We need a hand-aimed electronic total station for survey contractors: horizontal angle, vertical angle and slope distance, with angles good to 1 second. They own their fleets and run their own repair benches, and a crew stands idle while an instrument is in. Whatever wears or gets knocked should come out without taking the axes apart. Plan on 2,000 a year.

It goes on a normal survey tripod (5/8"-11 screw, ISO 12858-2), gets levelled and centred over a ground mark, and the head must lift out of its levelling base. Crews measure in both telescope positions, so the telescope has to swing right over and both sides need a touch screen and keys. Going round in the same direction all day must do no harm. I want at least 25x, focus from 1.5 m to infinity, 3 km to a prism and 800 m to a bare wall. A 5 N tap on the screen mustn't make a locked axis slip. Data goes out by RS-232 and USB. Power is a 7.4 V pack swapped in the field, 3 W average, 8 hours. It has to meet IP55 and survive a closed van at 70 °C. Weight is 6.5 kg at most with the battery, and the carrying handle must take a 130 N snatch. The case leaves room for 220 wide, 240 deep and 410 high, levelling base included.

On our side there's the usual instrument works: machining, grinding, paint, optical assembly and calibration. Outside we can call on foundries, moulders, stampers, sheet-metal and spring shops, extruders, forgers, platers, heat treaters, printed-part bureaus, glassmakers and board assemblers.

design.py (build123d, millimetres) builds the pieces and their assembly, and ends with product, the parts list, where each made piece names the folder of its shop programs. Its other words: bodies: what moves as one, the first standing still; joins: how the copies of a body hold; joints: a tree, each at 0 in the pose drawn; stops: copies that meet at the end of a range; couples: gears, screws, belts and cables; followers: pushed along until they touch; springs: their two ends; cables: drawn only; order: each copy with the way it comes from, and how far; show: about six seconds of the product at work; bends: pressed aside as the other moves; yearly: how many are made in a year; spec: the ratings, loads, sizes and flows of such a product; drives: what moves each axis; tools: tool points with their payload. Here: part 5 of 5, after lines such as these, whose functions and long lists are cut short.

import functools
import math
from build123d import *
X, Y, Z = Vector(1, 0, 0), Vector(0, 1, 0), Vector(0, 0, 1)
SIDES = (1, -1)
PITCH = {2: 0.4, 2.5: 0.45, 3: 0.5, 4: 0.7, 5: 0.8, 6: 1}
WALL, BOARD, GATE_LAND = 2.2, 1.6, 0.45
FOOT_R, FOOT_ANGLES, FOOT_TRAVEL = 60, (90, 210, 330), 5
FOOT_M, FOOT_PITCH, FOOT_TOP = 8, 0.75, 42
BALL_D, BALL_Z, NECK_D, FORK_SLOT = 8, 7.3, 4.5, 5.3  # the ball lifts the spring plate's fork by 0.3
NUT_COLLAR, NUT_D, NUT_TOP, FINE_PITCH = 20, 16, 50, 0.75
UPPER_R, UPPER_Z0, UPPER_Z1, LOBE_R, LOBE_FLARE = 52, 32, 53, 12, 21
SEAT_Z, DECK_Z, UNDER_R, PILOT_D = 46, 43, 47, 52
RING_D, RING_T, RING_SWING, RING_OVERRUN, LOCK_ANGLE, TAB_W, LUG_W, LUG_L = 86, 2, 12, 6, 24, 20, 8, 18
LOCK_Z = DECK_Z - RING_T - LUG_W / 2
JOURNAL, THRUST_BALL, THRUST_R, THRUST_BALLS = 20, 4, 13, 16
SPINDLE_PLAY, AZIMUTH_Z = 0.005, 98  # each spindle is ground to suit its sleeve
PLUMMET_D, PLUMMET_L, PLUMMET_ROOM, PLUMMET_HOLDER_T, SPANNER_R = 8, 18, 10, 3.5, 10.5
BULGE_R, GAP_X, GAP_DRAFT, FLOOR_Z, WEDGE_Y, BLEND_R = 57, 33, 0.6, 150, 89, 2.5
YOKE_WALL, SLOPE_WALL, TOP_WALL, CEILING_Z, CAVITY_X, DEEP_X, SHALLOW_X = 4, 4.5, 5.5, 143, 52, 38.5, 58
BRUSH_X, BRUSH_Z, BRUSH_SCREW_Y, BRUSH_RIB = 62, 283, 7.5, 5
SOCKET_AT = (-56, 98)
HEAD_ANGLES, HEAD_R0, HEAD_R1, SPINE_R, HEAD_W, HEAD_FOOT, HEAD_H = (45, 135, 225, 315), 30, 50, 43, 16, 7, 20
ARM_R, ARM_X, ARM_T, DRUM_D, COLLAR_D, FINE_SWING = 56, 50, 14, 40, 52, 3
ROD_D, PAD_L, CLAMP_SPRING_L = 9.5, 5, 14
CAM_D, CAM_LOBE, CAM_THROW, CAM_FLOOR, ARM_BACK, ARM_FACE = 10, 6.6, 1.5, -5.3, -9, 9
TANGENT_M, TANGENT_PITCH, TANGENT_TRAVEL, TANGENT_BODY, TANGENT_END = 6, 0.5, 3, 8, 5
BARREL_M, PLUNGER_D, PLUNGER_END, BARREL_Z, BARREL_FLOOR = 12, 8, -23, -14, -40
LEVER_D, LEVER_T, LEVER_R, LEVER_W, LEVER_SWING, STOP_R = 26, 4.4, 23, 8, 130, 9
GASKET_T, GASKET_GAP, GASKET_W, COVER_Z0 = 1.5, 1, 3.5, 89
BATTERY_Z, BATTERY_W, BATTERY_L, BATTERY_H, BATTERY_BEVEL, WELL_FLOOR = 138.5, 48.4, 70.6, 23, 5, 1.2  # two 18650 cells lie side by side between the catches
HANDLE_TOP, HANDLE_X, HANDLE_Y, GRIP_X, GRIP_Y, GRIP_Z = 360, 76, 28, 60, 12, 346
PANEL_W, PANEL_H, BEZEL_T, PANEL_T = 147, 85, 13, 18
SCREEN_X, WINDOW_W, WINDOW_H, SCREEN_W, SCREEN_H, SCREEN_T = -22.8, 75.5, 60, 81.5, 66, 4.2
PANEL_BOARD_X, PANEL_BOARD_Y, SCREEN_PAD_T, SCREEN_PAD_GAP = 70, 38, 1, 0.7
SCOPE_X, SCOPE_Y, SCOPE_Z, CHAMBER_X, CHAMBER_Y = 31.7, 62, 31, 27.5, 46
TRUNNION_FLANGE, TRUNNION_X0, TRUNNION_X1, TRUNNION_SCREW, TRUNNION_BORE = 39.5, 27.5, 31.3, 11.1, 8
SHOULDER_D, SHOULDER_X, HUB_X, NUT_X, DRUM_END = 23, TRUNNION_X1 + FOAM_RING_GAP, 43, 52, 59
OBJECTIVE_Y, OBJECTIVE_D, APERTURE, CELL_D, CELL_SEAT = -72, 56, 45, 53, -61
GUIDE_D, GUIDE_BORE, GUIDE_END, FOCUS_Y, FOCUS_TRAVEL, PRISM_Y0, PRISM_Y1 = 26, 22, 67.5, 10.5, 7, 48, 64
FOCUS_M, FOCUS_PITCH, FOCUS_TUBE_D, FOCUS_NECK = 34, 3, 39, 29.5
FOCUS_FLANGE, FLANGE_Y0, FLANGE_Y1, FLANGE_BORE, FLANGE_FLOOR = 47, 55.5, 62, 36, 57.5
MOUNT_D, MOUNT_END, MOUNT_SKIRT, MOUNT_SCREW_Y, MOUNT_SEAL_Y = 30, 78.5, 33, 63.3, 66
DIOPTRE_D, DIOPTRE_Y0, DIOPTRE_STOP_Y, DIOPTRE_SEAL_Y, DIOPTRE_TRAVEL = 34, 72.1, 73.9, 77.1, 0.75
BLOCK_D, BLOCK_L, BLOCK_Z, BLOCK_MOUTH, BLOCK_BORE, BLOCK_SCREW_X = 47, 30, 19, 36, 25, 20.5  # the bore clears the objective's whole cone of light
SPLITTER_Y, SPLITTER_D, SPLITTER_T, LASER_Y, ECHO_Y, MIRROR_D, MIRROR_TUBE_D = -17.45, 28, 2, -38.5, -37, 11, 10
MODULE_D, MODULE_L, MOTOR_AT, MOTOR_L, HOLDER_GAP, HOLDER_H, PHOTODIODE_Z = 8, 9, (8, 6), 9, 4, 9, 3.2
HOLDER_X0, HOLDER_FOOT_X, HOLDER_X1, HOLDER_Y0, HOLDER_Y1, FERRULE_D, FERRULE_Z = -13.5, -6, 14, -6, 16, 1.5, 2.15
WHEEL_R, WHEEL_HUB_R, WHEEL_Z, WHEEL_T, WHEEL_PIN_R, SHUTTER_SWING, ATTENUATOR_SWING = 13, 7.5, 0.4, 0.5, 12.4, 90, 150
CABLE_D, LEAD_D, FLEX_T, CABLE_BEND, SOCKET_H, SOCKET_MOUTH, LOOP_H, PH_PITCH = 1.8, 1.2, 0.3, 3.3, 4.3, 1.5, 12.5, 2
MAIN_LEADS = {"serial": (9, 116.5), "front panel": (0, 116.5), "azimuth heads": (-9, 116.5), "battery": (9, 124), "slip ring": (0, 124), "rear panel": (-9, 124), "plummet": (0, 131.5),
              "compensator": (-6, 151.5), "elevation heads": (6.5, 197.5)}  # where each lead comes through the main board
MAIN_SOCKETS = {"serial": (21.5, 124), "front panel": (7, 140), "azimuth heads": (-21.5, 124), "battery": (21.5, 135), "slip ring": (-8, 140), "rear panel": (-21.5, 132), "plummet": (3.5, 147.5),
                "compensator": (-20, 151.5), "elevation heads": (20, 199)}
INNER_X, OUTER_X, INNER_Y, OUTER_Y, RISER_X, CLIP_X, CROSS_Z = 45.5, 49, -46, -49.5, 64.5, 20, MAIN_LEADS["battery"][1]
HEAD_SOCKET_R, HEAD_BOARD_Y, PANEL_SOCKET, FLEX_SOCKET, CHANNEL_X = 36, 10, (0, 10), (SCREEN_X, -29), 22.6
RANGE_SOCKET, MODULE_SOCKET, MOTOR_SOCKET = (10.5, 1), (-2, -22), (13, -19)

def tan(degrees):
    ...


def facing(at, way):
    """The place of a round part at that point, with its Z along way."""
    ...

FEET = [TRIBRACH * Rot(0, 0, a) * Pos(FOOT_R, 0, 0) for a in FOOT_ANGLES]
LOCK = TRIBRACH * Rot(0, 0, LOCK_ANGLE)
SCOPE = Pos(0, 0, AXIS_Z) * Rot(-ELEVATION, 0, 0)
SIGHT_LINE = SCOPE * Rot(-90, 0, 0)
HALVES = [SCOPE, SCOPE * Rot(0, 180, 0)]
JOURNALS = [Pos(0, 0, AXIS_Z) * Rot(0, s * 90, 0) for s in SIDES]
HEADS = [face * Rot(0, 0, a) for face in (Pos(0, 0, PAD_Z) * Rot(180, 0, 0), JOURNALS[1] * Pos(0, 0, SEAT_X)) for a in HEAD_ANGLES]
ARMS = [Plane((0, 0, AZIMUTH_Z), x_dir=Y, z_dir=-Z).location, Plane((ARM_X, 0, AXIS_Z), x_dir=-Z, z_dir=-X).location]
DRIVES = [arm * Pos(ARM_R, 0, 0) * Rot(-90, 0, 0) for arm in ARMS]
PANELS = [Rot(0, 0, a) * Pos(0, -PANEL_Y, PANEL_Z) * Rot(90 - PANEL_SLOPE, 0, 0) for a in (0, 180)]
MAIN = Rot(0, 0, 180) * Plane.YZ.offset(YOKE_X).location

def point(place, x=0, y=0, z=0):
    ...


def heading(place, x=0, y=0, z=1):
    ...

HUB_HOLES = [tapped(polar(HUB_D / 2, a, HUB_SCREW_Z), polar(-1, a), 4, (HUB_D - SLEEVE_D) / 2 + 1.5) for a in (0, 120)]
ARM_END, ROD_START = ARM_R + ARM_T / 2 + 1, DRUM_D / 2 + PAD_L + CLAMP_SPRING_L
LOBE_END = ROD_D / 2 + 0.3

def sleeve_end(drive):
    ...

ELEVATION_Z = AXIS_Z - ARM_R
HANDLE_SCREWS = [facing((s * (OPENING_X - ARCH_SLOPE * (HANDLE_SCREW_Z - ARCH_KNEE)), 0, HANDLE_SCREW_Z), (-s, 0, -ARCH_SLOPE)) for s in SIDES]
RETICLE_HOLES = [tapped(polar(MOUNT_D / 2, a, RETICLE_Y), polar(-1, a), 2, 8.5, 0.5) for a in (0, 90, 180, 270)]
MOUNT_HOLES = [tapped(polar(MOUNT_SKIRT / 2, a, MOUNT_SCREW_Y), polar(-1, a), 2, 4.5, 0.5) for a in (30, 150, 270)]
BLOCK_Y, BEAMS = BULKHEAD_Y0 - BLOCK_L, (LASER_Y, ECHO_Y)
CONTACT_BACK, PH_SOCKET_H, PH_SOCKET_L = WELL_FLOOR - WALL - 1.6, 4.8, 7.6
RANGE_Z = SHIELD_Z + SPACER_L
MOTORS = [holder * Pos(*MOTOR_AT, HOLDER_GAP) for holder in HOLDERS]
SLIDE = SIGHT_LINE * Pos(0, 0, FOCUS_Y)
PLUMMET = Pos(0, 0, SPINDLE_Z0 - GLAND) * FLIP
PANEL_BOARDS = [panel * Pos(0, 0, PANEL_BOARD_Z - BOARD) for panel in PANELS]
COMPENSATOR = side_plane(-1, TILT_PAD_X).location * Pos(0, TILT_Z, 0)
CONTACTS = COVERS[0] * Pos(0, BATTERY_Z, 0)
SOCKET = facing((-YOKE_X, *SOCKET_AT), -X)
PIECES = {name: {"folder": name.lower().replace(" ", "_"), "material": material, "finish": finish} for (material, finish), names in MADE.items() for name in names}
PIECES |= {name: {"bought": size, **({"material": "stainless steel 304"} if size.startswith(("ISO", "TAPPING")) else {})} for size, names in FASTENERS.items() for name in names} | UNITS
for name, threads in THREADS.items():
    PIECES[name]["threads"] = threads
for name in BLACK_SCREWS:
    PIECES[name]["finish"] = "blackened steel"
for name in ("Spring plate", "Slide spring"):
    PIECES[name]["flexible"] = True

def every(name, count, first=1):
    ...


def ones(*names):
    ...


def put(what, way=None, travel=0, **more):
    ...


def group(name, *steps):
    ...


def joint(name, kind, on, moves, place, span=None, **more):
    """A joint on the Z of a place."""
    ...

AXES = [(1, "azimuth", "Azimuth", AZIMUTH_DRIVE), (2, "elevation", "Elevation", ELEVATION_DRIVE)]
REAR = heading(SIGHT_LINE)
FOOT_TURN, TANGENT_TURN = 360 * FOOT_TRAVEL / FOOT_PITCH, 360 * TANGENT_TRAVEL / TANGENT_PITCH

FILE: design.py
FOCUS_TURN, DIOPTRE_TURN = 360 * FOCUS_TRAVEL / FOCUS_PITCH, 360 * DIOPTRE_TRAVEL / FINE_PITCH

BODIES = {
    "base plate": ones("Base plate", "Spring plate", "Tripod nut") + every("Spring plate screw", 6) + every("Ball seat", 3),
    **{f"foot {k}": [f"{name}-{k}" for name in ("Foot screw", "Foot knob", "Foot stop washer", "Foot stop screw")] for k in (1, 2, 3)},
    "tribrach": ones("Upper plate", "Vial cushion", "Circular vial", "Ring keeper") + [c for name in ("Foot nut", "Nut holder", "Adjusting ring", "Foot cap", "Vial screw", "Keeper screw") for c in every(name, 3)],
    "lock ring": ones("Lock ring", "Lock lug") + every("Lug screw", 2),
    "lock knob": ones("Lock knob"),
    "fixed base": ones("Fixed base", "Skirt felt", "Azimuth drum", "Sleeve", "Azimuth hub", "Glass circle", "Ball cage") + every("Stud", 3) + every("Sleeve screw", 3) + every("Hub set screw", 2) + every("Thrust ball", THRUST_BALLS),
    "alidade": ones("Yoke", "Spindle", "Ring nut", "Plummet laser", "Plummet holder", "Plummet cushion", "Bottom gasket", "Bottom cover", "Azimuth housing", "Elevation housing", "Azimuth housing screw", "Elevation housing screw", "Azimuth barrel", "Elevation barrel",
                    "Slip ring brushes", "Compensator", "Compensator screw", "Eccentric bush", "Eccentric screw", "Main board", "Serial socket", "Plate vial", "Vial wave washer", "Capstan screw", "Plate vial screw", "Floor plate",
                    "Squaring bush", "Axis wave washer", "Floating bush", "Right cover", "Left cover", "Battery contacts", "Contact seal", "Battery", "Handle", "Handle lining") + ["Thrust washer-2"]
    + [c for name in ("Stop pin", "Housing seal", "Sleeve seal", "Plunger spring", "Bush seal", "Squaring screw", "Brush screw", "Jack screw", "Harness clip", "Cover gasket", "Catch plug", "Handle screw", "Thumb insert", "Thumb screw",
                      "Panel gasket", "Rear shell", "Bezel gasket", "Bezel", "Touch screen", "Screen gasket", "Screen pad", "Keypad", "Panel board", "USB socket", "Port flap") for c in every(name, 2)]
    + [c for name in ("Spindle screw", "Bottom screw", "Main board screw", "Squaring bush screw") for c in every(name, 4)]
    + [c for name in ("Head bracket", "Head prism", "Head board", "Head screw", "Shell insert", "Bezel screw") for c in every(name, 8)] + every("Shell screw", 14)
    + every("Cover screw", 12) + every("Cover screw seal", 12) + every("Head pin", 16) + every("Plummet screw", 3) + every("Floating bush screw", 3) + every("Panel board screw", 14),
    "telescope": ones("Telescope body", "Clamp drum", "Elevation hub", "Slip ring disc", "Objective cell", "Cell seal", "Objective lens", "Lens retainer", "Guide tube", "Focus seal", "Erecting prism", "Eyepiece mount", "Reticle cell", "Reticle",
                      "Thrust washer", "Dioptre seal", "Mirror tube", "Mirror", "Pick-up ferrule", "Reference ferrule",
                      "Optical block", "Beam splitter", "Laser diode", "Photodiode", "Transmitter board", "Receiver board") + ["Glass circle-2", "Ring nut-2", "Ring nut-3"] + every("Mount screw", 3)
    + [c for name in ("Trunnion", "Trunnion seal", "Guide seal", "Dust ring", "Disc screw", "Telescope gasket", "Telescope cover", "Coarse sight", "Cell set screw", "Block screw", "Module holder", "Module screw", "Wheel pin", "Wheel motor", "Shield") for c in every(name, 2)]
    + [c for name in ("Sight screw", "Reticle screw", "Holder washer", "Holder screw") for c in every(name, 4)]
    + [c for name in ("Trunnion screw", "Telescope cover screw", "Spacer", "Range board screw") for c in every(name, 8)],
    "focus ring": ones("Focus tube", "Focus ring") + every("Focus ring screw", 3),
    "focus lens": ones("Focus nut", "Lens slide", "Slide spring", "Focus pin", "Focus lens"),
    "eyepiece": ones("Eyepiece", "Eye lens", "Dioptre ring", "Dioptre stop screw"),
    "shutter": ones("Wheel motor shaft", "Shutter wheel", "Shutter prism"),
    "attenuator": ["Wheel motor shaft-2", *ones("Attenuator wheel", "Grey wedge")],
}
for k, axis, name, drive in AXES:
    BODIES |= {f"{axis} arm": [f"Clamp arm-{k}", f"Clamp pad-{k}", f"Clamp spring-{k}"], f"{axis} rod": [f"Push rod-{k}"], f"{axis} cam": [f"Clamp cam-{k}"], f"{axis} plunger": [f"Plunger-{k}"],
               f"{axis} lever": [f"{name} clamp sleeve-1", f"Clamp lever-{k}"], f"{axis} knob": [f"{name} tangent screw-1", f"Tangent knob-{k}", f"Tangent seal-{k}"]}

# Ring nuts, studs, stop screws, trunnion screws, set screws, barrels and inserts go in with threadlocker, which also seals the barrels and the screws of both bushes (the reticle screws run in sealing grease); no join names it
JOINS = [
    *[[f"{a}-{k}", f"{b}-{n}", "press"] for k in (1, 2, 3) for a, b, n in (("Foot knob", "Foot screw", k), ("Nut holder", "Upper plate", 1), ("Foot cap", "Upper plate", 1))],
    *[[f"Ball seat-{k}", "Base plate-1", "glue"] for k in (1, 2, 3)],
    *[[f"Shell insert-{k}", f"Rear shell-{(k + 3) // 4}", "press"] for k in range(1, 9)],  # melted in hot, not pressed cold
    *[[f"Head prism-{k}", f"Head bracket-{k}", "glue"] for k in range(1, 9)],
    *[[f"Head pin-{k}", f"Head bracket-{(k + 1) // 2}", "press"] for k in range(1, 17)],
    *[[f"{a}-{k}", b, "press"] for k, axis, name, drive in AXES for a, b in (("Stop pin", f"{name} housing-1"), ("Clamp lever", f"{name} clamp sleeve-1"), ("Tangent knob", f"{name} tangent screw-1"), ("Port flap", f"Bezel-{k}"),
                                                                             ("Wheel pin", f"Module holder-{k}"))],
    ["Focus pin-1", "Focus nut-1", "press"],
    *[[a, b, "glue"] for a, b in (ones("Glass circle", "Azimuth hub"), ("Glass circle-2", "Elevation hub-1"), ones("Plummet laser", "Plummet holder"), ones("Floor plate", "Yoke"), ones("Battery contacts", "Right cover"),
                                  ones("Contact seal", "Right cover"), ones("Azimuth drum", "Fixed base"), ones("Guide tube", "Telescope body"), ones("Objective lens", "Objective cell"), ones("Focus seal", "Telescope body"),
                                  ones("Focus lens", "Lens slide"), ones("Erecting prism", "Guide tube"), ones("Reticle", "Reticle cell"), ones("Eye lens", "Eyepiece"),
                                  ones("Dioptre ring", "Eyepiece"), ones("Beam splitter", "Optical block"), ones("Mirror tube", "Objective lens"), ones("Mirror", "Mirror tube"),
                                  ones("Pick-up ferrule", "Module holder"), ("Reference ferrule-1", "Module holder-2"), ones("Wheel motor", "Module holder"), ("Wheel motor-2", "Module holder-2"),
                                  ones("Shutter wheel", "Wheel motor shaft"), ("Attenuator wheel-1", "Wheel motor shaft-2"), ones("Shutter prism", "Shutter wheel"), ones("Grey wedge", "Attenuator wheel"))],
    *[[f"{a}-{k}", b.format(k), "glue"] for k in (1, 2) for a, b in (("Screen pad", "Touch screen-{}"), ("Screen gasket", "Touch screen-{}"), ("Screen gasket", "Bezel-{}"), ("Catch plug", "Right cover-1"), ("Harness clip", "Yoke-1"),
                                                                  ("Cover gasket", "Yoke-1"), ("USB socket", "Panel board-{}"))],  # the USB sockets are soldered
    ["Battery-1", "Right cover-1", "snap"],
]

JOINTS = [
    *[joint(f"foot screw {k}", "hinge", "base plate", f"foot {k}", foot * Pos(0, 0, BALL_Z), [-FOOT_TURN, FOOT_TURN]) for k, foot in enumerate(FEET, 1)],
    joint("level", "slide", "base plate", "tribrach", Pos(0, 0, UPPER_Z0), [-FOOT_TRAVEL, FOOT_TRAVEL]),
    joint("lock screw", "screw", "lock ring", "lock knob", LOCK * Pos(UPPER_R, 0, LOCK_Z) * Rot(0, 90, 0), [0, 10 * 360], pitch=PITCH[4], comes_out=True),
    joint("lock", "hinge", "tribrach", "lock ring", Pos(0, 0, DECK_Z - RING_T / 2), [0, RING_SWING], after={"lock screw": 360}, holds_by=["Lock knob-1", "Upper plate-1"]),
    joint("lift out", "slide", "tribrach", "fixed base", Pos(0, 0, SEAT_Z), [0, 15], after={"lock screw": 360, "lock": RING_SWING}, comes_out=True, holds_by="hand"),  # carried by its handle
    joint("azimuth", "hinge", "fixed base", "azimuth arm", Pos(0, 0, AZIMUTH_Z), holds_by=["Clamp pad-1", "Azimuth drum-1"]),
    joint("azimuth fine", "hinge", "azimuth arm", "alidade", Pos(0, 0, AZIMUTH_Z), [-FINE_SWING, FINE_SWING]),
    joint("elevation fine", "hinge", "alidade", "elevation arm", JOURNALS[1] * Pos(0, 0, -ARM_X), [-FINE_SWING, FINE_SWING]),
    joint("elevation", "hinge", "elevation arm", "telescope", JOURNALS[1], holds_by=["Clamp pad-2", "Clamp drum-1"]),
    joint("focus ring", "hinge", "telescope", "focus ring", SIGHT_LINE * Pos(0, 0, FLANGE_Y0), [-FOCUS_TURN, FOCUS_TURN]),
    joint("focus", "slide", "telescope", "focus lens", SLIDE, [-FOCUS_TRAVEL, FOCUS_TRAVEL]),
    joint("dioptre", "screw", "telescope", "eyepiece", SIGHT_LINE * Pos(0, 0, MOUNT_END), [-DIOPTRE_TURN, DIOPTRE_TURN], pitch=FINE_PITCH, holds_by=["Dioptre seal-1", "Dioptre ring-1"]),
    joint("shutter", "hinge", "telescope", "shutter", MOTORS[0], [-SHUTTER_SWING, 0]),
    joint("attenuator", "hinge", "telescope", "attenuator", MOTORS[1], [-ATTENUATOR_SWING, ATTENUATOR_SWING]),
]
FOLLOWERS, SPRINGS = [], []
STOPS = [{"joint": "level", "at": -FOOT_TRAVEL, "between": ["Adjusting ring-1", "Foot knob-1"]}, {"joint": "level", "at": FOOT_TRAVEL, "between": ["Foot nut-1", "Foot stop washer-1"]},
         {"joint": "lock", "at": 0, "between": ["Lock ring-1", "Stud-1"]}, {"joint": "lift out", "at": 0, "between": ["Fixed base-1", "Upper plate-1"]},
         *[{"joint": "focus", "at": s * FOCUS_TRAVEL, "between": ["Focus pin-1", "Guide tube-1"]} for s in SIDES],
         *[{"joint": "dioptre", "at": s * DIOPTRE_TURN, "between": ["Dioptre stop screw-1", "Eyepiece mount-1"]} for s in SIDES],
         {"joint": "shutter", "at": -SHUTTER_SWING, "between": ["Shutter wheel-1", "Wheel pin-1"]},
         *[{"joint": "attenuator", "at": s * ATTENUATOR_SWING, "between": ["Attenuator wheel-1", "Wheel pin-2"]} for s in SIDES]]
for (k, axis, name, drive), place, collar in zip(AXES, DRIVES, ARMS):
    JOINTS += [
        joint(f"{axis} clamp", "hinge", "alidade", f"{axis} lever", place * Pos(0, 0, drive["wall"]), [-LEVER_SWING, 0], holds_by=[f"Clamp cam-{k}", f"Push rod-{k}"]),
        joint(f"{axis} tangent", "screw", f"{axis} lever", f"{axis} knob", place * Pos(0, 0, sleeve_end(drive)), [-TANGENT_TURN, TANGENT_TURN], pitch=TANGENT_PITCH),
        joint(f"{axis} cam", "hinge", f"{axis} arm", f"{axis} cam", place * Pos(0, 0, LOBE_END), [-LEVER_SWING, 0]),
        joint(f"{axis} rod", "slide", f"{axis} arm", f"{axis} rod", collar * facing((ROD_START, 0, 0), X), [0, 2 * CAM_THROW]),
        joint(f"{axis} plunger", "slide", "alidade", f"{axis} plunger", place * Pos(0, 0, BARREL_Z), [-TANGENT_TRAVEL, TANGENT_TRAVEL]),
    ]
    FOLLOWERS += [{"joint": f"{axis} cam", "between": [f"Clamp cam-{k}", f"{name} clamp sleeve-1"], "pushed": True},
                  {"joint": f"{axis} rod", "between": [f"Push rod-{k}", f"Clamp cam-{k}"], "toward": 1},
                  {"joint": f"{axis} fine", "between": [f"Clamp cam-{k}", f"{name} tangent screw-1"][::1 if axis == "elevation" else -1], "toward": 1},
                  {"joint": f"{axis} plunger", "between": [f"Plunger-{k}", f"Clamp arm-{k}"], "toward": 1}]
    SPRINGS += [{"copy": f"Plunger spring-{k}", "from": ["alidade", point(place, z=BARREL_FLOOR)], "to": [f"{axis} plunger", point(place, z=PLUNGER_END)]},
                {"copy": f"Clamp spring-{k}", "from": [f"{axis} arm", point(collar, ROD_START - CLAMP_SPRING_L)], "to": [f"{axis} rod", point(collar, ROD_START)]}]
    STOPS += [{"joint": f"{axis} clamp", "at": at, "between": [f"Clamp lever-{k}", f"Stop pin-{k}"]} for at in (0, -LEVER_SWING)]
    STOPS += [{"joint": f"{axis} tangent", "at": -TANGENT_TURN, "between": [f"Tangent knob-{k}", f"Stop pin-{k}"]},
              {"joint": f"{axis} tangent", "at": TANGENT_TURN, "between": [f"{name} tangent screw-1", f"{name} clamp sleeve-1"]}]

COUPLES = [{"follows": "level", "drive": "foot screw 1", "ratio": -FOOT_PITCH / 360, "between": ["Foot nut-1", "Foot screw-1"]},
           *[{"follows": f"foot screw {k}", "drive": "level", "ratio": -360 / FOOT_PITCH, "between": [f"Foot screw-{k}", f"Foot nut-{k}"]} for k in (2, 3)],
           {"follows": "focus", "drive": "focus ring", "ratio": -FOCUS_PITCH / 360, "between": ["Focus nut-1", "Focus tube-1"]}]


def clamp_arm_steps(k):
    out, across = heading(ARMS[k - 1], 1, 0, 0), heading(DRIVES[k - 1])
    return group(f"arm {k}", put(f"Clamp arm-{k}"), put(f"Clamp pad-{k}", out, 50), put(f"Clamp spring-{k}", out, 45), put(f"Push rod-{k}", out, 30), put(f"Clamp cam-{k}", across, 20))


def drive_steps(k, name, way):
    """The cartridge with its knobs goes in from one side, the plunger in its barrel from the other."""
    return [group(f"tangent screw {k}", put(f"{name} tangent screw-1"), put(f"Tangent seal-{k}", way, 35)),
            group(f"drive {k}", put(f"{name} housing-1"), put(f"Housing seal-{k}", -way, 12), put(f"Stop pin-{k}", way, 10), put(f"{name} clamp sleeve-1", -way, 80), put(f"Sleeve seal-{k}", way, 10),
                  put(f"@tangent screw {k}", -way, 95), put(f"Clamp lever-{k}", way, 25), put(f"Tangent knob-{k}", way, 20)),
            put(f"@drive {k}", way, 70), put(f"{name} housing screw-1", -Z if k == 1 else X, 20),
            group(f"plunger {k}", put(f"{name} barrel-1"), put(f"Plunger spring-{k}", way, 30), put(f"Plunger-{k}", way, 15)), put(f"@plunger {k}", -way, 70)]


def range_steps(k, module, ferrule, wheel, optic, board):
    way, side = heading(HALVES[k - 1]), heading(HALVES[k - 1], -1, 0, 0)
    return [group(f"wheel {k}", put(wheel), put(optic, way, 5)),
            group(f"holder {k}", put(f"Module holder-{k}"), put(f"Wheel pin-{k}", way, 12), put(module, way, 15), put(f"Module screw-{k}", side, 12), put(ferrule, side, 15),
                  put([f"Wheel motor-{k}", f"Wheel motor shaft-{k}"], way, 15), put(f"@wheel {k}", -way, 8)),
            put(f"@holder {k}", way, 25), put(every("Holder washer", 2, 2 * k - 1), way, 10), put(every("Holder screw", 2, 2 * k - 1), way, 25), put(f"Cell set screw-{k}", way, 10),
            put(f"Shield-{k}", way, 10), put(every("Spacer", 4, 4 * k - 3), way, 12), put(board, way, 10), put(every("Range board screw", 4, 4 * k - 3), way, 10)]


def hood_steps(k):
    """The upper cover goes on last, when the slip ring's lead has been drawn up from the trunnion and plugged in."""
    way = heading(HALVES[k - 1])
    return [put(f"Telescope gasket-{k}", way, 40), put(f"Telescope cover-{k}", way, 40), put(every("Telescope cover screw", 4, 4 * k - 3), way, 35), put(f"Coarse sight-{k}", way, 10), put(every("Sight screw", 2, 2 * k - 1), way, 15)]

def trunnion_steps(k, bush, screws):
    way = X * SIDES[k - 1]
    return [put(f"Trunnion seal-{k}", way, 50), put(f"Trunnion-{k}", way, 50), put(every("Trunnion screw", 4, 4 * k - 3), way, 50), put(f"Dust ring-{k}", way, 45),
            group(bush, put(f"{bush}-1"), put(f"Bush seal-{k}", -way, 8)), put(f"@{bush}", way, 45), put(every(f"{bush} screw", screws), way, 40)]


def cover_steps(k, name, *inside):
    return group(name, put(f"{name}-1"), put(every("Cover screw seal", 6, 6 * k - 5), -X * SIDES[k - 1], 4), *inside)


def panel_steps(k):
    out = heading(PANELS[k - 1])
    return [group(f"shell {k}", put(f"Rear shell-{k}"), put(every("Shell insert", 4, 4 * k - 3), out, 8), put(f"Panel gasket-{k}", -out, 5)), put(f"@shell {k}", out, 40), put(every("Shell screw", 7, 7 * k - 6), out, 20),
            group(f"board {k}", put(f"Panel board-{k}"), put(f"USB socket-{k}", -out, 5)),
            group(f"bezel {k}", put(f"Bezel-{k}"), put(f"Screen gasket-{k}", -out, 15), put(f"Touch screen-{k}", -out, 15), put(f"Screen pad-{k}", -out, 10), put(f"Keypad-{k}", -out, 18), put(f"@board {k}", -out, 12), put(every("Panel board screw", 7, 7 * k - 6), -out, 12)),
            put(f"Bezel gasket-{k}", out, 6), put(f"@bezel {k}", out, 30), put(every("Bezel screw", 4, 4 * k - 3), out, 20), put(f"Port flap-{k}", heading(PANELS[k - 1], 1, 0, 0), 8)]


ORDER = [
    group("lock", put("Lock ring-1"), put("Lock lug-1", -Z, 5), put(every("Lug screw", 2), Z, 10)),
    group("levelling head", put("Upper plate-1"), put(every("Nut holder", 3), -Z, 25), put(every("Foot nut", 3), -Z, 15), put(every("Adjusting ring", 3), -Z, 8),
          put("Vial cushion-1", Z, 12), put("Circular vial-1", Z, 12), put(every("Vial screw", 3), -Z, 20),
          put("@lock", -Z, 15), put("Ring keeper-1", -Z, 12), put(every("Keeper screw", 3), -Z, 15), put("Lock knob-1", heading(LOCK, 1, 0, 0), 16)),
    *[group(f"foot {k}", put(f"Foot screw-{k}"), put(f"Foot knob-{k}", Z, 35)) for k in (1, 2, 3)],
    group("feet", put("Spring plate-1"), *[put(f"@foot {k}", heading(foot, 1, 0, 0), 25) for k, foot in enumerate(FEET, 1)]),
    put("Base plate-1"), put(every("Ball seat", 3), Z, 10), put("@feet", Z, 15), put(every("Spring plate screw", 6), Z, 20), put("Tripod nut-1", Z, 20),
    put("@levelling head", Z, 30),  # it is drawn down by turning the three foot screws in turn
    put(every("Foot stop washer", 3), Z, 15), put(every("Foot stop screw", 3), Z, 22), put(every("Foot cap", 3), Z, 6),

    clamp_arm_steps(1), clamp_arm_steps(2),
    group("azimuth circle", put("Azimuth hub-1"), put("Glass circle-1", Z, 8)),
    group("fixed base", put("Fixed base-1"), put("Skirt felt-1", Z, 10), put("Sleeve-1", -Z, 85), put(every("Sleeve screw", 3), -Z, 22), put(every("Stud", 3), -Z, 14), put("Azimuth drum-1", Z, 38), put("@arm 1", Z, 40), put("@azimuth circle", Z, 25),
          *[put(f"Hub set screw-{k}", -Vector(h["along"]), 25) for k, h in enumerate(HUB_HOLES, 1)], put("Ball cage-1", Z, 6), put(every("Thrust ball", THRUST_BALLS), Z, 8)),

    group("mirror", put("Mirror tube-1"), put("Mirror-1", REAR, 12)),
    group("objective", put("Objective cell-1"), put("Cell seal-1", REAR, 12), put("Objective lens-1", REAR, 22), put("Lens retainer-1", REAR, 10), put("@mirror", REAR, 10)),
    group("optical block", put("Optical block-1"), put("Beam splitter-1", REAR, 5)),
    group("lens slide", put("Lens slide-1"), put("Focus lens-1", -REAR, 10), put("Slide spring-1", -X, 4)),
    group("guide", put("Guide tube-1"), put("@lens slide", -REAR, 40), put("Focus nut-1", REAR, 66), put("Focus pin-1", X, 12), put("Erecting prism-1", REAR, 22), put("Guide seal-1", REAR, 18)),
    group("reticle", put("Reticle cell-1"), put("Reticle-1", REAR, 4)),
    group("eyepiece", put("Eyepiece-1"), put("Eye lens-1", -REAR, 12)),
    group("ocular", put("Eyepiece mount-1"), put("@reticle", REAR, 12), *[put(f"Reticle screw-{k}", -heading(SIGHT_LINE, *h["along"]), 10) for k, h in enumerate(RETICLE_HOLES, 1)],
          put("Dioptre seal-1", REAR, 4), put("@eyepiece", REAR, 8), put("Dioptre ring-1", REAR, 15), put("Dioptre stop screw-1", X, 5)),
    group("telescope", put("Telescope body-1"), put("@guide", REAR, 82), put("Focus seal-1", REAR, 16), put("Focus tube-1", REAR, 72), put("Thrust washer-1", REAR, 12), put("Guide seal-2", REAR, 4), put("@ocular", REAR, 20),
          *[put(f"Mount screw-{k}", -heading(SIGHT_LINE, *h["along"]), 25) for k, h in enumerate(MOUNT_HOLES, 1)], put("Focus ring-1", REAR, 26), put(every("Focus ring screw", 3), REAR, 28),
          put("@optical block", -REAR, 52), put(every("Block screw", 2), -REAR, 60), put("@objective", -REAR, 35),
          *range_steps(1, *ones("Laser diode", "Pick-up ferrule", "Shutter wheel", "Shutter prism", "Transmitter board")),
          *range_steps(2, *ones("Photodiode", "Reference ferrule", "Attenuator wheel", "Grey wedge", "Receiver board")), *hood_steps(2)),

    *[group(f"head {k}", put(f"Head bracket-{k}"), put(every("Head pin", 2, 2 * k - 1), heading(head), 26), put(f"Head prism-{k}", heading(head), 16)) for k, head in enumerate(HEADS, 1)],
    group("plummet", put("Plummet holder-1"), put("Plummet laser-1", Z, 8), put("Plummet cushion-1", Z, 16)),
    group("elevation circle", put("Elevation hub-1"), put("Glass circle-2", -X, 8)),
    cover_steps(1, "Right cover", put(every("Catch plug", 2), -X, 16), put("Battery contacts-1", -X, 6), put("Contact seal-1", X, 20)), cover_steps(2, "Left cover"),
    group("handle", put("Handle lining-1"), put("Handle-1", Z, 55), *[put(f"Handle screw-{k}", heading(place), 14) for k, place in enumerate(HANDLE_SCREWS, 1)]),
    group("instrument", put("Yoke-1"), put(every("Thumb insert", 2), Z, 12), put(every("Harness clip", 2), -Z, 65), put("Spindle-1", -Z, 70), put(every("Spindle screw", 4), -Z, 70), *[put(f"@head {k}", -Z, 65) for k in range(1, 5)],
          put("@fixed base", -Z, 90), put("Ring nut-1", -Z, 25), put("@plummet", -Z, 28), put(every("Plummet screw", 3), -Z, 20),
          *[put(f"Head board-{k}", path=[heading(head) * 4.2, heading(head, 15, 0, 0), -Z * 85]) for k, head in enumerate(HEADS[:4], 1)], put(every("Head screw", 4), -Z, 110),
          *drive_steps(1, "Azimuth", X), put("Serial socket-1", -X, 15), put("Bottom gasket-1", -Z, 50), put("Bottom cover-1", -Z, 50), put(every("Bottom screw", 4), -Z, 15),
          put("Vial wave washer-1", Z, 15), put("Plate vial-1", Z, 15), put("Plate vial screw-1", Z, 20), put("Floor plate-1", Z, 10), put("Capstan screw-1", Z, 20),
          put("@telescope", Z, 150), *trunnion_steps(1, "Squaring bush", 4), *trunnion_steps(2, "Floating bush", 3), *[put(f"Squaring screw-{k}", Y * s, 40) for k, s in enumerate(SIDES, 1)],
          put("Axis wave washer-1", X, 30), put("Thrust washer-2", X, 30), put("@arm 2", X, 30), put("Clamp drum-1", X, 30), put("Ring nut-2", X, 20), *drive_steps(2, "Elevation", -Y),
          put("Slip ring disc-1", X, 15), put(every("Disc screw", 2), X, 18), put("Slip ring brushes-1", X, 12), put(every("Brush screw", 2), X, 15), *hood_steps(1),
          *[put(f"@head {k}", -X, 35) for k in range(5, 9)], put("@elevation circle", -X, 30), put("Ring nut-3", -X, 20), put(every("Head board", 4, 5), -X, 12), put(every("Head screw", 4, 5), -X, 35),
          put("Compensator-1", -X, 30), put("Eccentric bush-1", -X, 30), put(ones("Compensator screw", "Eccentric screw"), -X, 35), put(every("Jack screw", 2), -X, 30),
          *panel_steps(1), *panel_steps(2),
          put("Cover gasket-1", X, 45), put("@Right cover", path=[X * 9, -Y * 8, X * 45]), put(every("Cover screw", 6), X, 25), put("Battery-1", X, 25),
          put("Main board-1", -X, 8), put(every("Main board screw", 4), -X, 12), put("Cover gasket-2", -X, 10), put("@Left cover", -X, 15), put(every("Cover screw", 6, 7), -X, 25),
          put("@handle", Z, 25), put(every("Thumb screw", 2), Z, 12)),
    put("@instrument", Z, 25),  # with the lock ring turned open, and shut afterwards
]


def cable(body, d, corners, place=Location(), finish="grey plastic", bend=CABLE_BEND):
    """A cable that runs straight from corner to corner and rounds each of them."""
    points = [point(place, *c) for c in corners]
    ways = [(b - a).normalized() for a, b in zip(points, points[1:])]
    through = [[body, points[0], ways[0]]]
    for corner, u, v in zip(points[1:], ways, ways[1:]):
        lead = bend * d * tan(u.get_angle(v) / 2)
        through += [[body, corner - u * lead, u], [body, corner + v * lead, v]]
    return {"d": d, "finish": finish, "through": through + [[body, points[-1], ways[-1]]]}


def main_loop(name):
    """Out of a socket on the front of the main board, and over to where its lead goes through the board."""
    return [point(MAIN, *MAIN_SOCKETS[name], BOARD), point(MAIN, *MAIN_SOCKETS[name], BOARD + LOOP_H), point(MAIN, *MAIN_LEADS[name], BOARD + LOOP_H)]


def from_main(name, x, *corners, d=CABLE_D):
    """Through the main board and straight on as far as x, and on."""
    loop = main_loop(name)
    return cable("alidade", d, [*loop, (x, loop[-1].Y, loop[-1].Z), *corners])


def head_socket(k, side, out=0):
    return point(HEADS[k], HEAD_SOCKET_R, side * (HEAD_BOARD_Y - 2 + out), HEAD_H + BOARD + SOCKET_MOUTH)


def head_chain(*order):
    return [cable("alidade", CABLE_D, [head_socket(a, 1), head_socket(a, 1, 9), head_socket(b, -1, 9), head_socket(b, -1)]) for a, b in zip(order, order[1:])]


def to_panel(k, x):
    """Along the side of the base at x, across behind a panel and into its socket."""
    behind = point(PANELS[k], *PANEL_SOCKET, -PANEL_T - 15)
    return [(x, behind.Y, behind.Z), behind, point(PANEL_BOARDS[k], *PANEL_SOCKET)]


RANGE_TOP, RANGE_LOOP = RANGE_Z + BOARD, RANGE_Z + BOARD + SOCKET_H + 7


def over_board(s):
    """Up a channel beside the focus tube, over the edge of a rangefinder board and down into its socket."""
    x, y = RANGE_SOCKET
    return [Vector(s * CHANNEL_X, y, RANGE_LOOP), Vector(s * x, y, RANGE_LOOP), Vector(s * x, y, RANGE_TOP)]


def through_window(half, d, x, y, z, socket):
    """From the back of a module or motor, through the window of its board and down into a socket on top."""
    return cable("telescope", d, [(x, y, z), (x, y, RANGE_LOOP), (*socket, RANGE_LOOP), (*socket, RANGE_TOP)], half)


def battery_lead(k, colour):
    """Across the base, and round a loop in the right standard that lets the cover come off far enough to unplug it."""
    socket, *loop = main_loop("battery")
    lane, x, low = loop[-1].Y, point(CONTACTS, z=CONTACT_BACK - PH_SOCKET_H / 2).X, COVER_Z0 + 22
    way = [*loop, (-OUTER_X, lane, CROSS_Z), (-OUTER_X, OUTER_Y, CROSS_Z), (OUTER_X, OUTER_Y, CROSS_Z), (OUTER_X, -9, CROSS_Z), (x, -9, CROSS_Z), (x, -9, low), (x, -30, low), (x, -30, BATTERY_Z)]
    return cable("alidade", LEAD_D, [socket + Z * k * PH_PITCH, *[Vector(p) + Vector(k, k, k) * 0.75 * LEAD_D for p in way], (x, -PH_SOCKET_L, BATTERY_Z + k * PH_PITCH)], finish=f"{colour} plastic")


# Supply: the pack gives 7.4 V, 0.4 A in the mean and 1 A at most, through its contacts and three leads (plus, thermistor, minus; 2 A plugs at both ends) to the 1.5 A fuse on the main board.
# Behind the fuse a MOSFET is the main switch: the power key of either panel turns it on, the main controller holds it, and lets go at a second press or under 6.2 V.
# 5 V, 2 A: step-down converter on the main board. It feeds both panel boards (a 5-core cable each, with their serial lines and the power key) and, through the 4-way slip ring, the rangefinder.
# 3.3 V, 0.8 A: regulator on the main board, for its controller, the RS-232 driver, the compensator (4-core), the plummet laser (2-core, switched by a transistor) and both chains of four read heads (4-core bus).
# Each panel board makes its own 3.3 V for processor, keys and touch screen (flat cable); its processor sends the data out by USB. There is no stop button and no axis motor. Plugs of one size on a board have the same pins.
# The transmitter board drives the laser diode (3-core; its monitor diode holds the power, and the controller shuts it off over 5 mW) and the shutter motor (4-core, TB6612FNG, 0.1 A).
# The reference path is a light guide from the ferrule that faces the shut shutter's prism, round the optical block.
GUIDE_X, GUIDE_Z, GUIDE_LOW, GUIDE_Y = 25.5, BLOCK_Z + FERRULE_Z, 1.2 - SCOPE_Z, ECHO_Y - 6.5
GUIDE_WAY = [(HOLDER_X0, LASER_Y, GUIDE_Z), (-GUIDE_X, LASER_Y, GUIDE_Z), (-GUIDE_X, GUIDE_Y, GUIDE_LOW), (GUIDE_X, GUIDE_Y, GUIDE_LOW), (GUIDE_X, ECHO_Y, -GUIDE_Z), (-HOLDER_X0, ECHO_Y, -GUIDE_Z)]
CABLES = [
    cable("telescope", 0.5, GUIDE_WAY, SCOPE, "black plastic", 10),
    *[battery_lead(k, colour) for k, colour in ((1, "red"), (0, "yellow"), (-1, "black"))],
    from_main("slip ring", -INNER_X, (-INNER_X, INNER_Y, CROSS_Z), (INNER_X, INNER_Y, CROSS_Z), (INNER_X, 8, CROSS_Z), (RISER_X - 5, 8, CROSS_Z), (RISER_X - 5, 8, FLOOR_Z), (RISER_X, 20, ELEVATION_Z),
              (RISER_X, 20, BRUSH_Z), (RISER_X, 10, BRUSH_Z)),
    from_main("front panel", -INNER_X, *to_panel(0, -INNER_X)),
    from_main("rear panel", -OUTER_X, *to_panel(1, -OUTER_X)),
    from_main("serial", -OUTER_X - 1, (-OUTER_X - 1, -MAIN_LEADS["serial"][0], SOCKET_AT[1]), (-OUTER_X - 1, *SOCKET_AT), point(SOCKET, z=-9)),
    from_main("plummet", -INNER_X, (-INNER_X + 9, 0, CEILING_Z - 2), (0, 0, CEILING_Z - 2), point(PLUMMET, z=PLUMMET_HOLDER_T - PLUMMET_L), d=LEAD_D),
    from_main("azimuth heads", -OUTER_X - 2, head_socket(2, -1, 14), head_socket(2, -1)), *head_chain(2, 3, 0, 1),
    from_main("elevation heads", head_socket(6, -1).X, head_socket(6, -1)), *head_chain(6, 7, 4, 5),
    from_main("compensator", point(COMPENSATOR, z=18).X, point(COMPENSATOR, MAIN_LEADS["compensator"][0], -14, 18)),
    *[cable("alidade", FLEX_T, [(SCREEN_X, -SCREEN_H / 2, BOARD + 1), (SCREEN_X, -PANEL_BOARD_Y - 1.2, BOARD + 1), (SCREEN_X, -PANEL_BOARD_Y - 1.2, -1), (*FLEX_SOCKET, -1)], place, "#b8742a plastic") for place in PANEL_BOARDS],
    cable("telescope", CABLE_D, [(DRUM_END + 1, 1, -TRUNNION_BORE / 2 + CABLE_D / 2 + 0.3), (CHANNEL_X, 1, -1), *over_board(1)], SCOPE),
    cable("telescope", CABLE_D, [*over_board(-1)[::-1], *[(p.X, p.Y, -p.Z) for p in over_board(-1)]], SCOPE),
    *[through_window(half, LEAD_D, 0, beam, BLOCK_Z + z + MODULE_L, MODULE_SOCKET) for half, beam, z in zip(HALVES, BEAMS, (HOLDER_GAP, PHOTODIODE_Z))],
    *[through_window(half, CABLE_D, MOTOR_AT[0], beam + MOTOR_AT[1], BLOCK_Z + HOLDER_GAP + MOTOR_L, MOTOR_SOCKET) for half, beam in zip(HALVES, BEAMS)],
]

product = {
    "name": "Total station",
    "yearly": 2000,
    "pieces": PIECES,
    "bodies": BODIES,
    "joins": JOINS,
    "joints": JOINTS,
    "stops": STOPS,
    "couples": COUPLES,
    "followers": FOLLOWERS,
    "springs": SPRINGS,
    "bends": [["Spring plate-1", screw] for screw in every("Foot screw", 3)] + [ones("Slide spring", "Guide tube")],
    "drives": [{"joint": name, "by": [f"Wheel motor-{k}", f"Wheel motor shaft-{k}"], "rated": 0.0002, "peak": 0.0004, "speed": 1800} for k, name in enumerate(("shutter", "attenuator"), 1)],
    "tools": [{"on": "Objective cell-1", "at": point(SIGHT_LINE, z=OBJECTIVE_Y), "payload_kg": 0}],
    "cables": CABLES,
    "order": ORDER,
    "show": [{"move": {"azimuth": 150, "elevation": 25}, "seconds": 1.5}, {"move": {"azimuth": 180, "elevation": 166}, "seconds": 1.5}, {"move": {"azimuth": 360, "elevation": 0}, "seconds": 1.5},
             {"move": {"azimuth tangent": 1440, "elevation tangent": 1440, "focus ring": 500}, "seconds": 1}, {"light": True, "move": {"shutter": -SHUTTER_SWING, "attenuator": -ATTENUATOR_SWING}, "seconds": 0.4},
             {"light": True, "move": {"shutter": 0, "attenuator": 60}, "seconds": 0.4}],
    "spec": {"size": [None, 220, HANDLE_TOP], "grams": 6500, "volts": 7.4, "watts": 3, "run_hours": 8, "ip": 55, "mates": [["Tripod nut-1", "5/8-11"]],
             "loads": [{"on": "Handle lining-1", "newtons": 130, "way": Z, "at": [0, 0, GRIP_Z]}]},
}
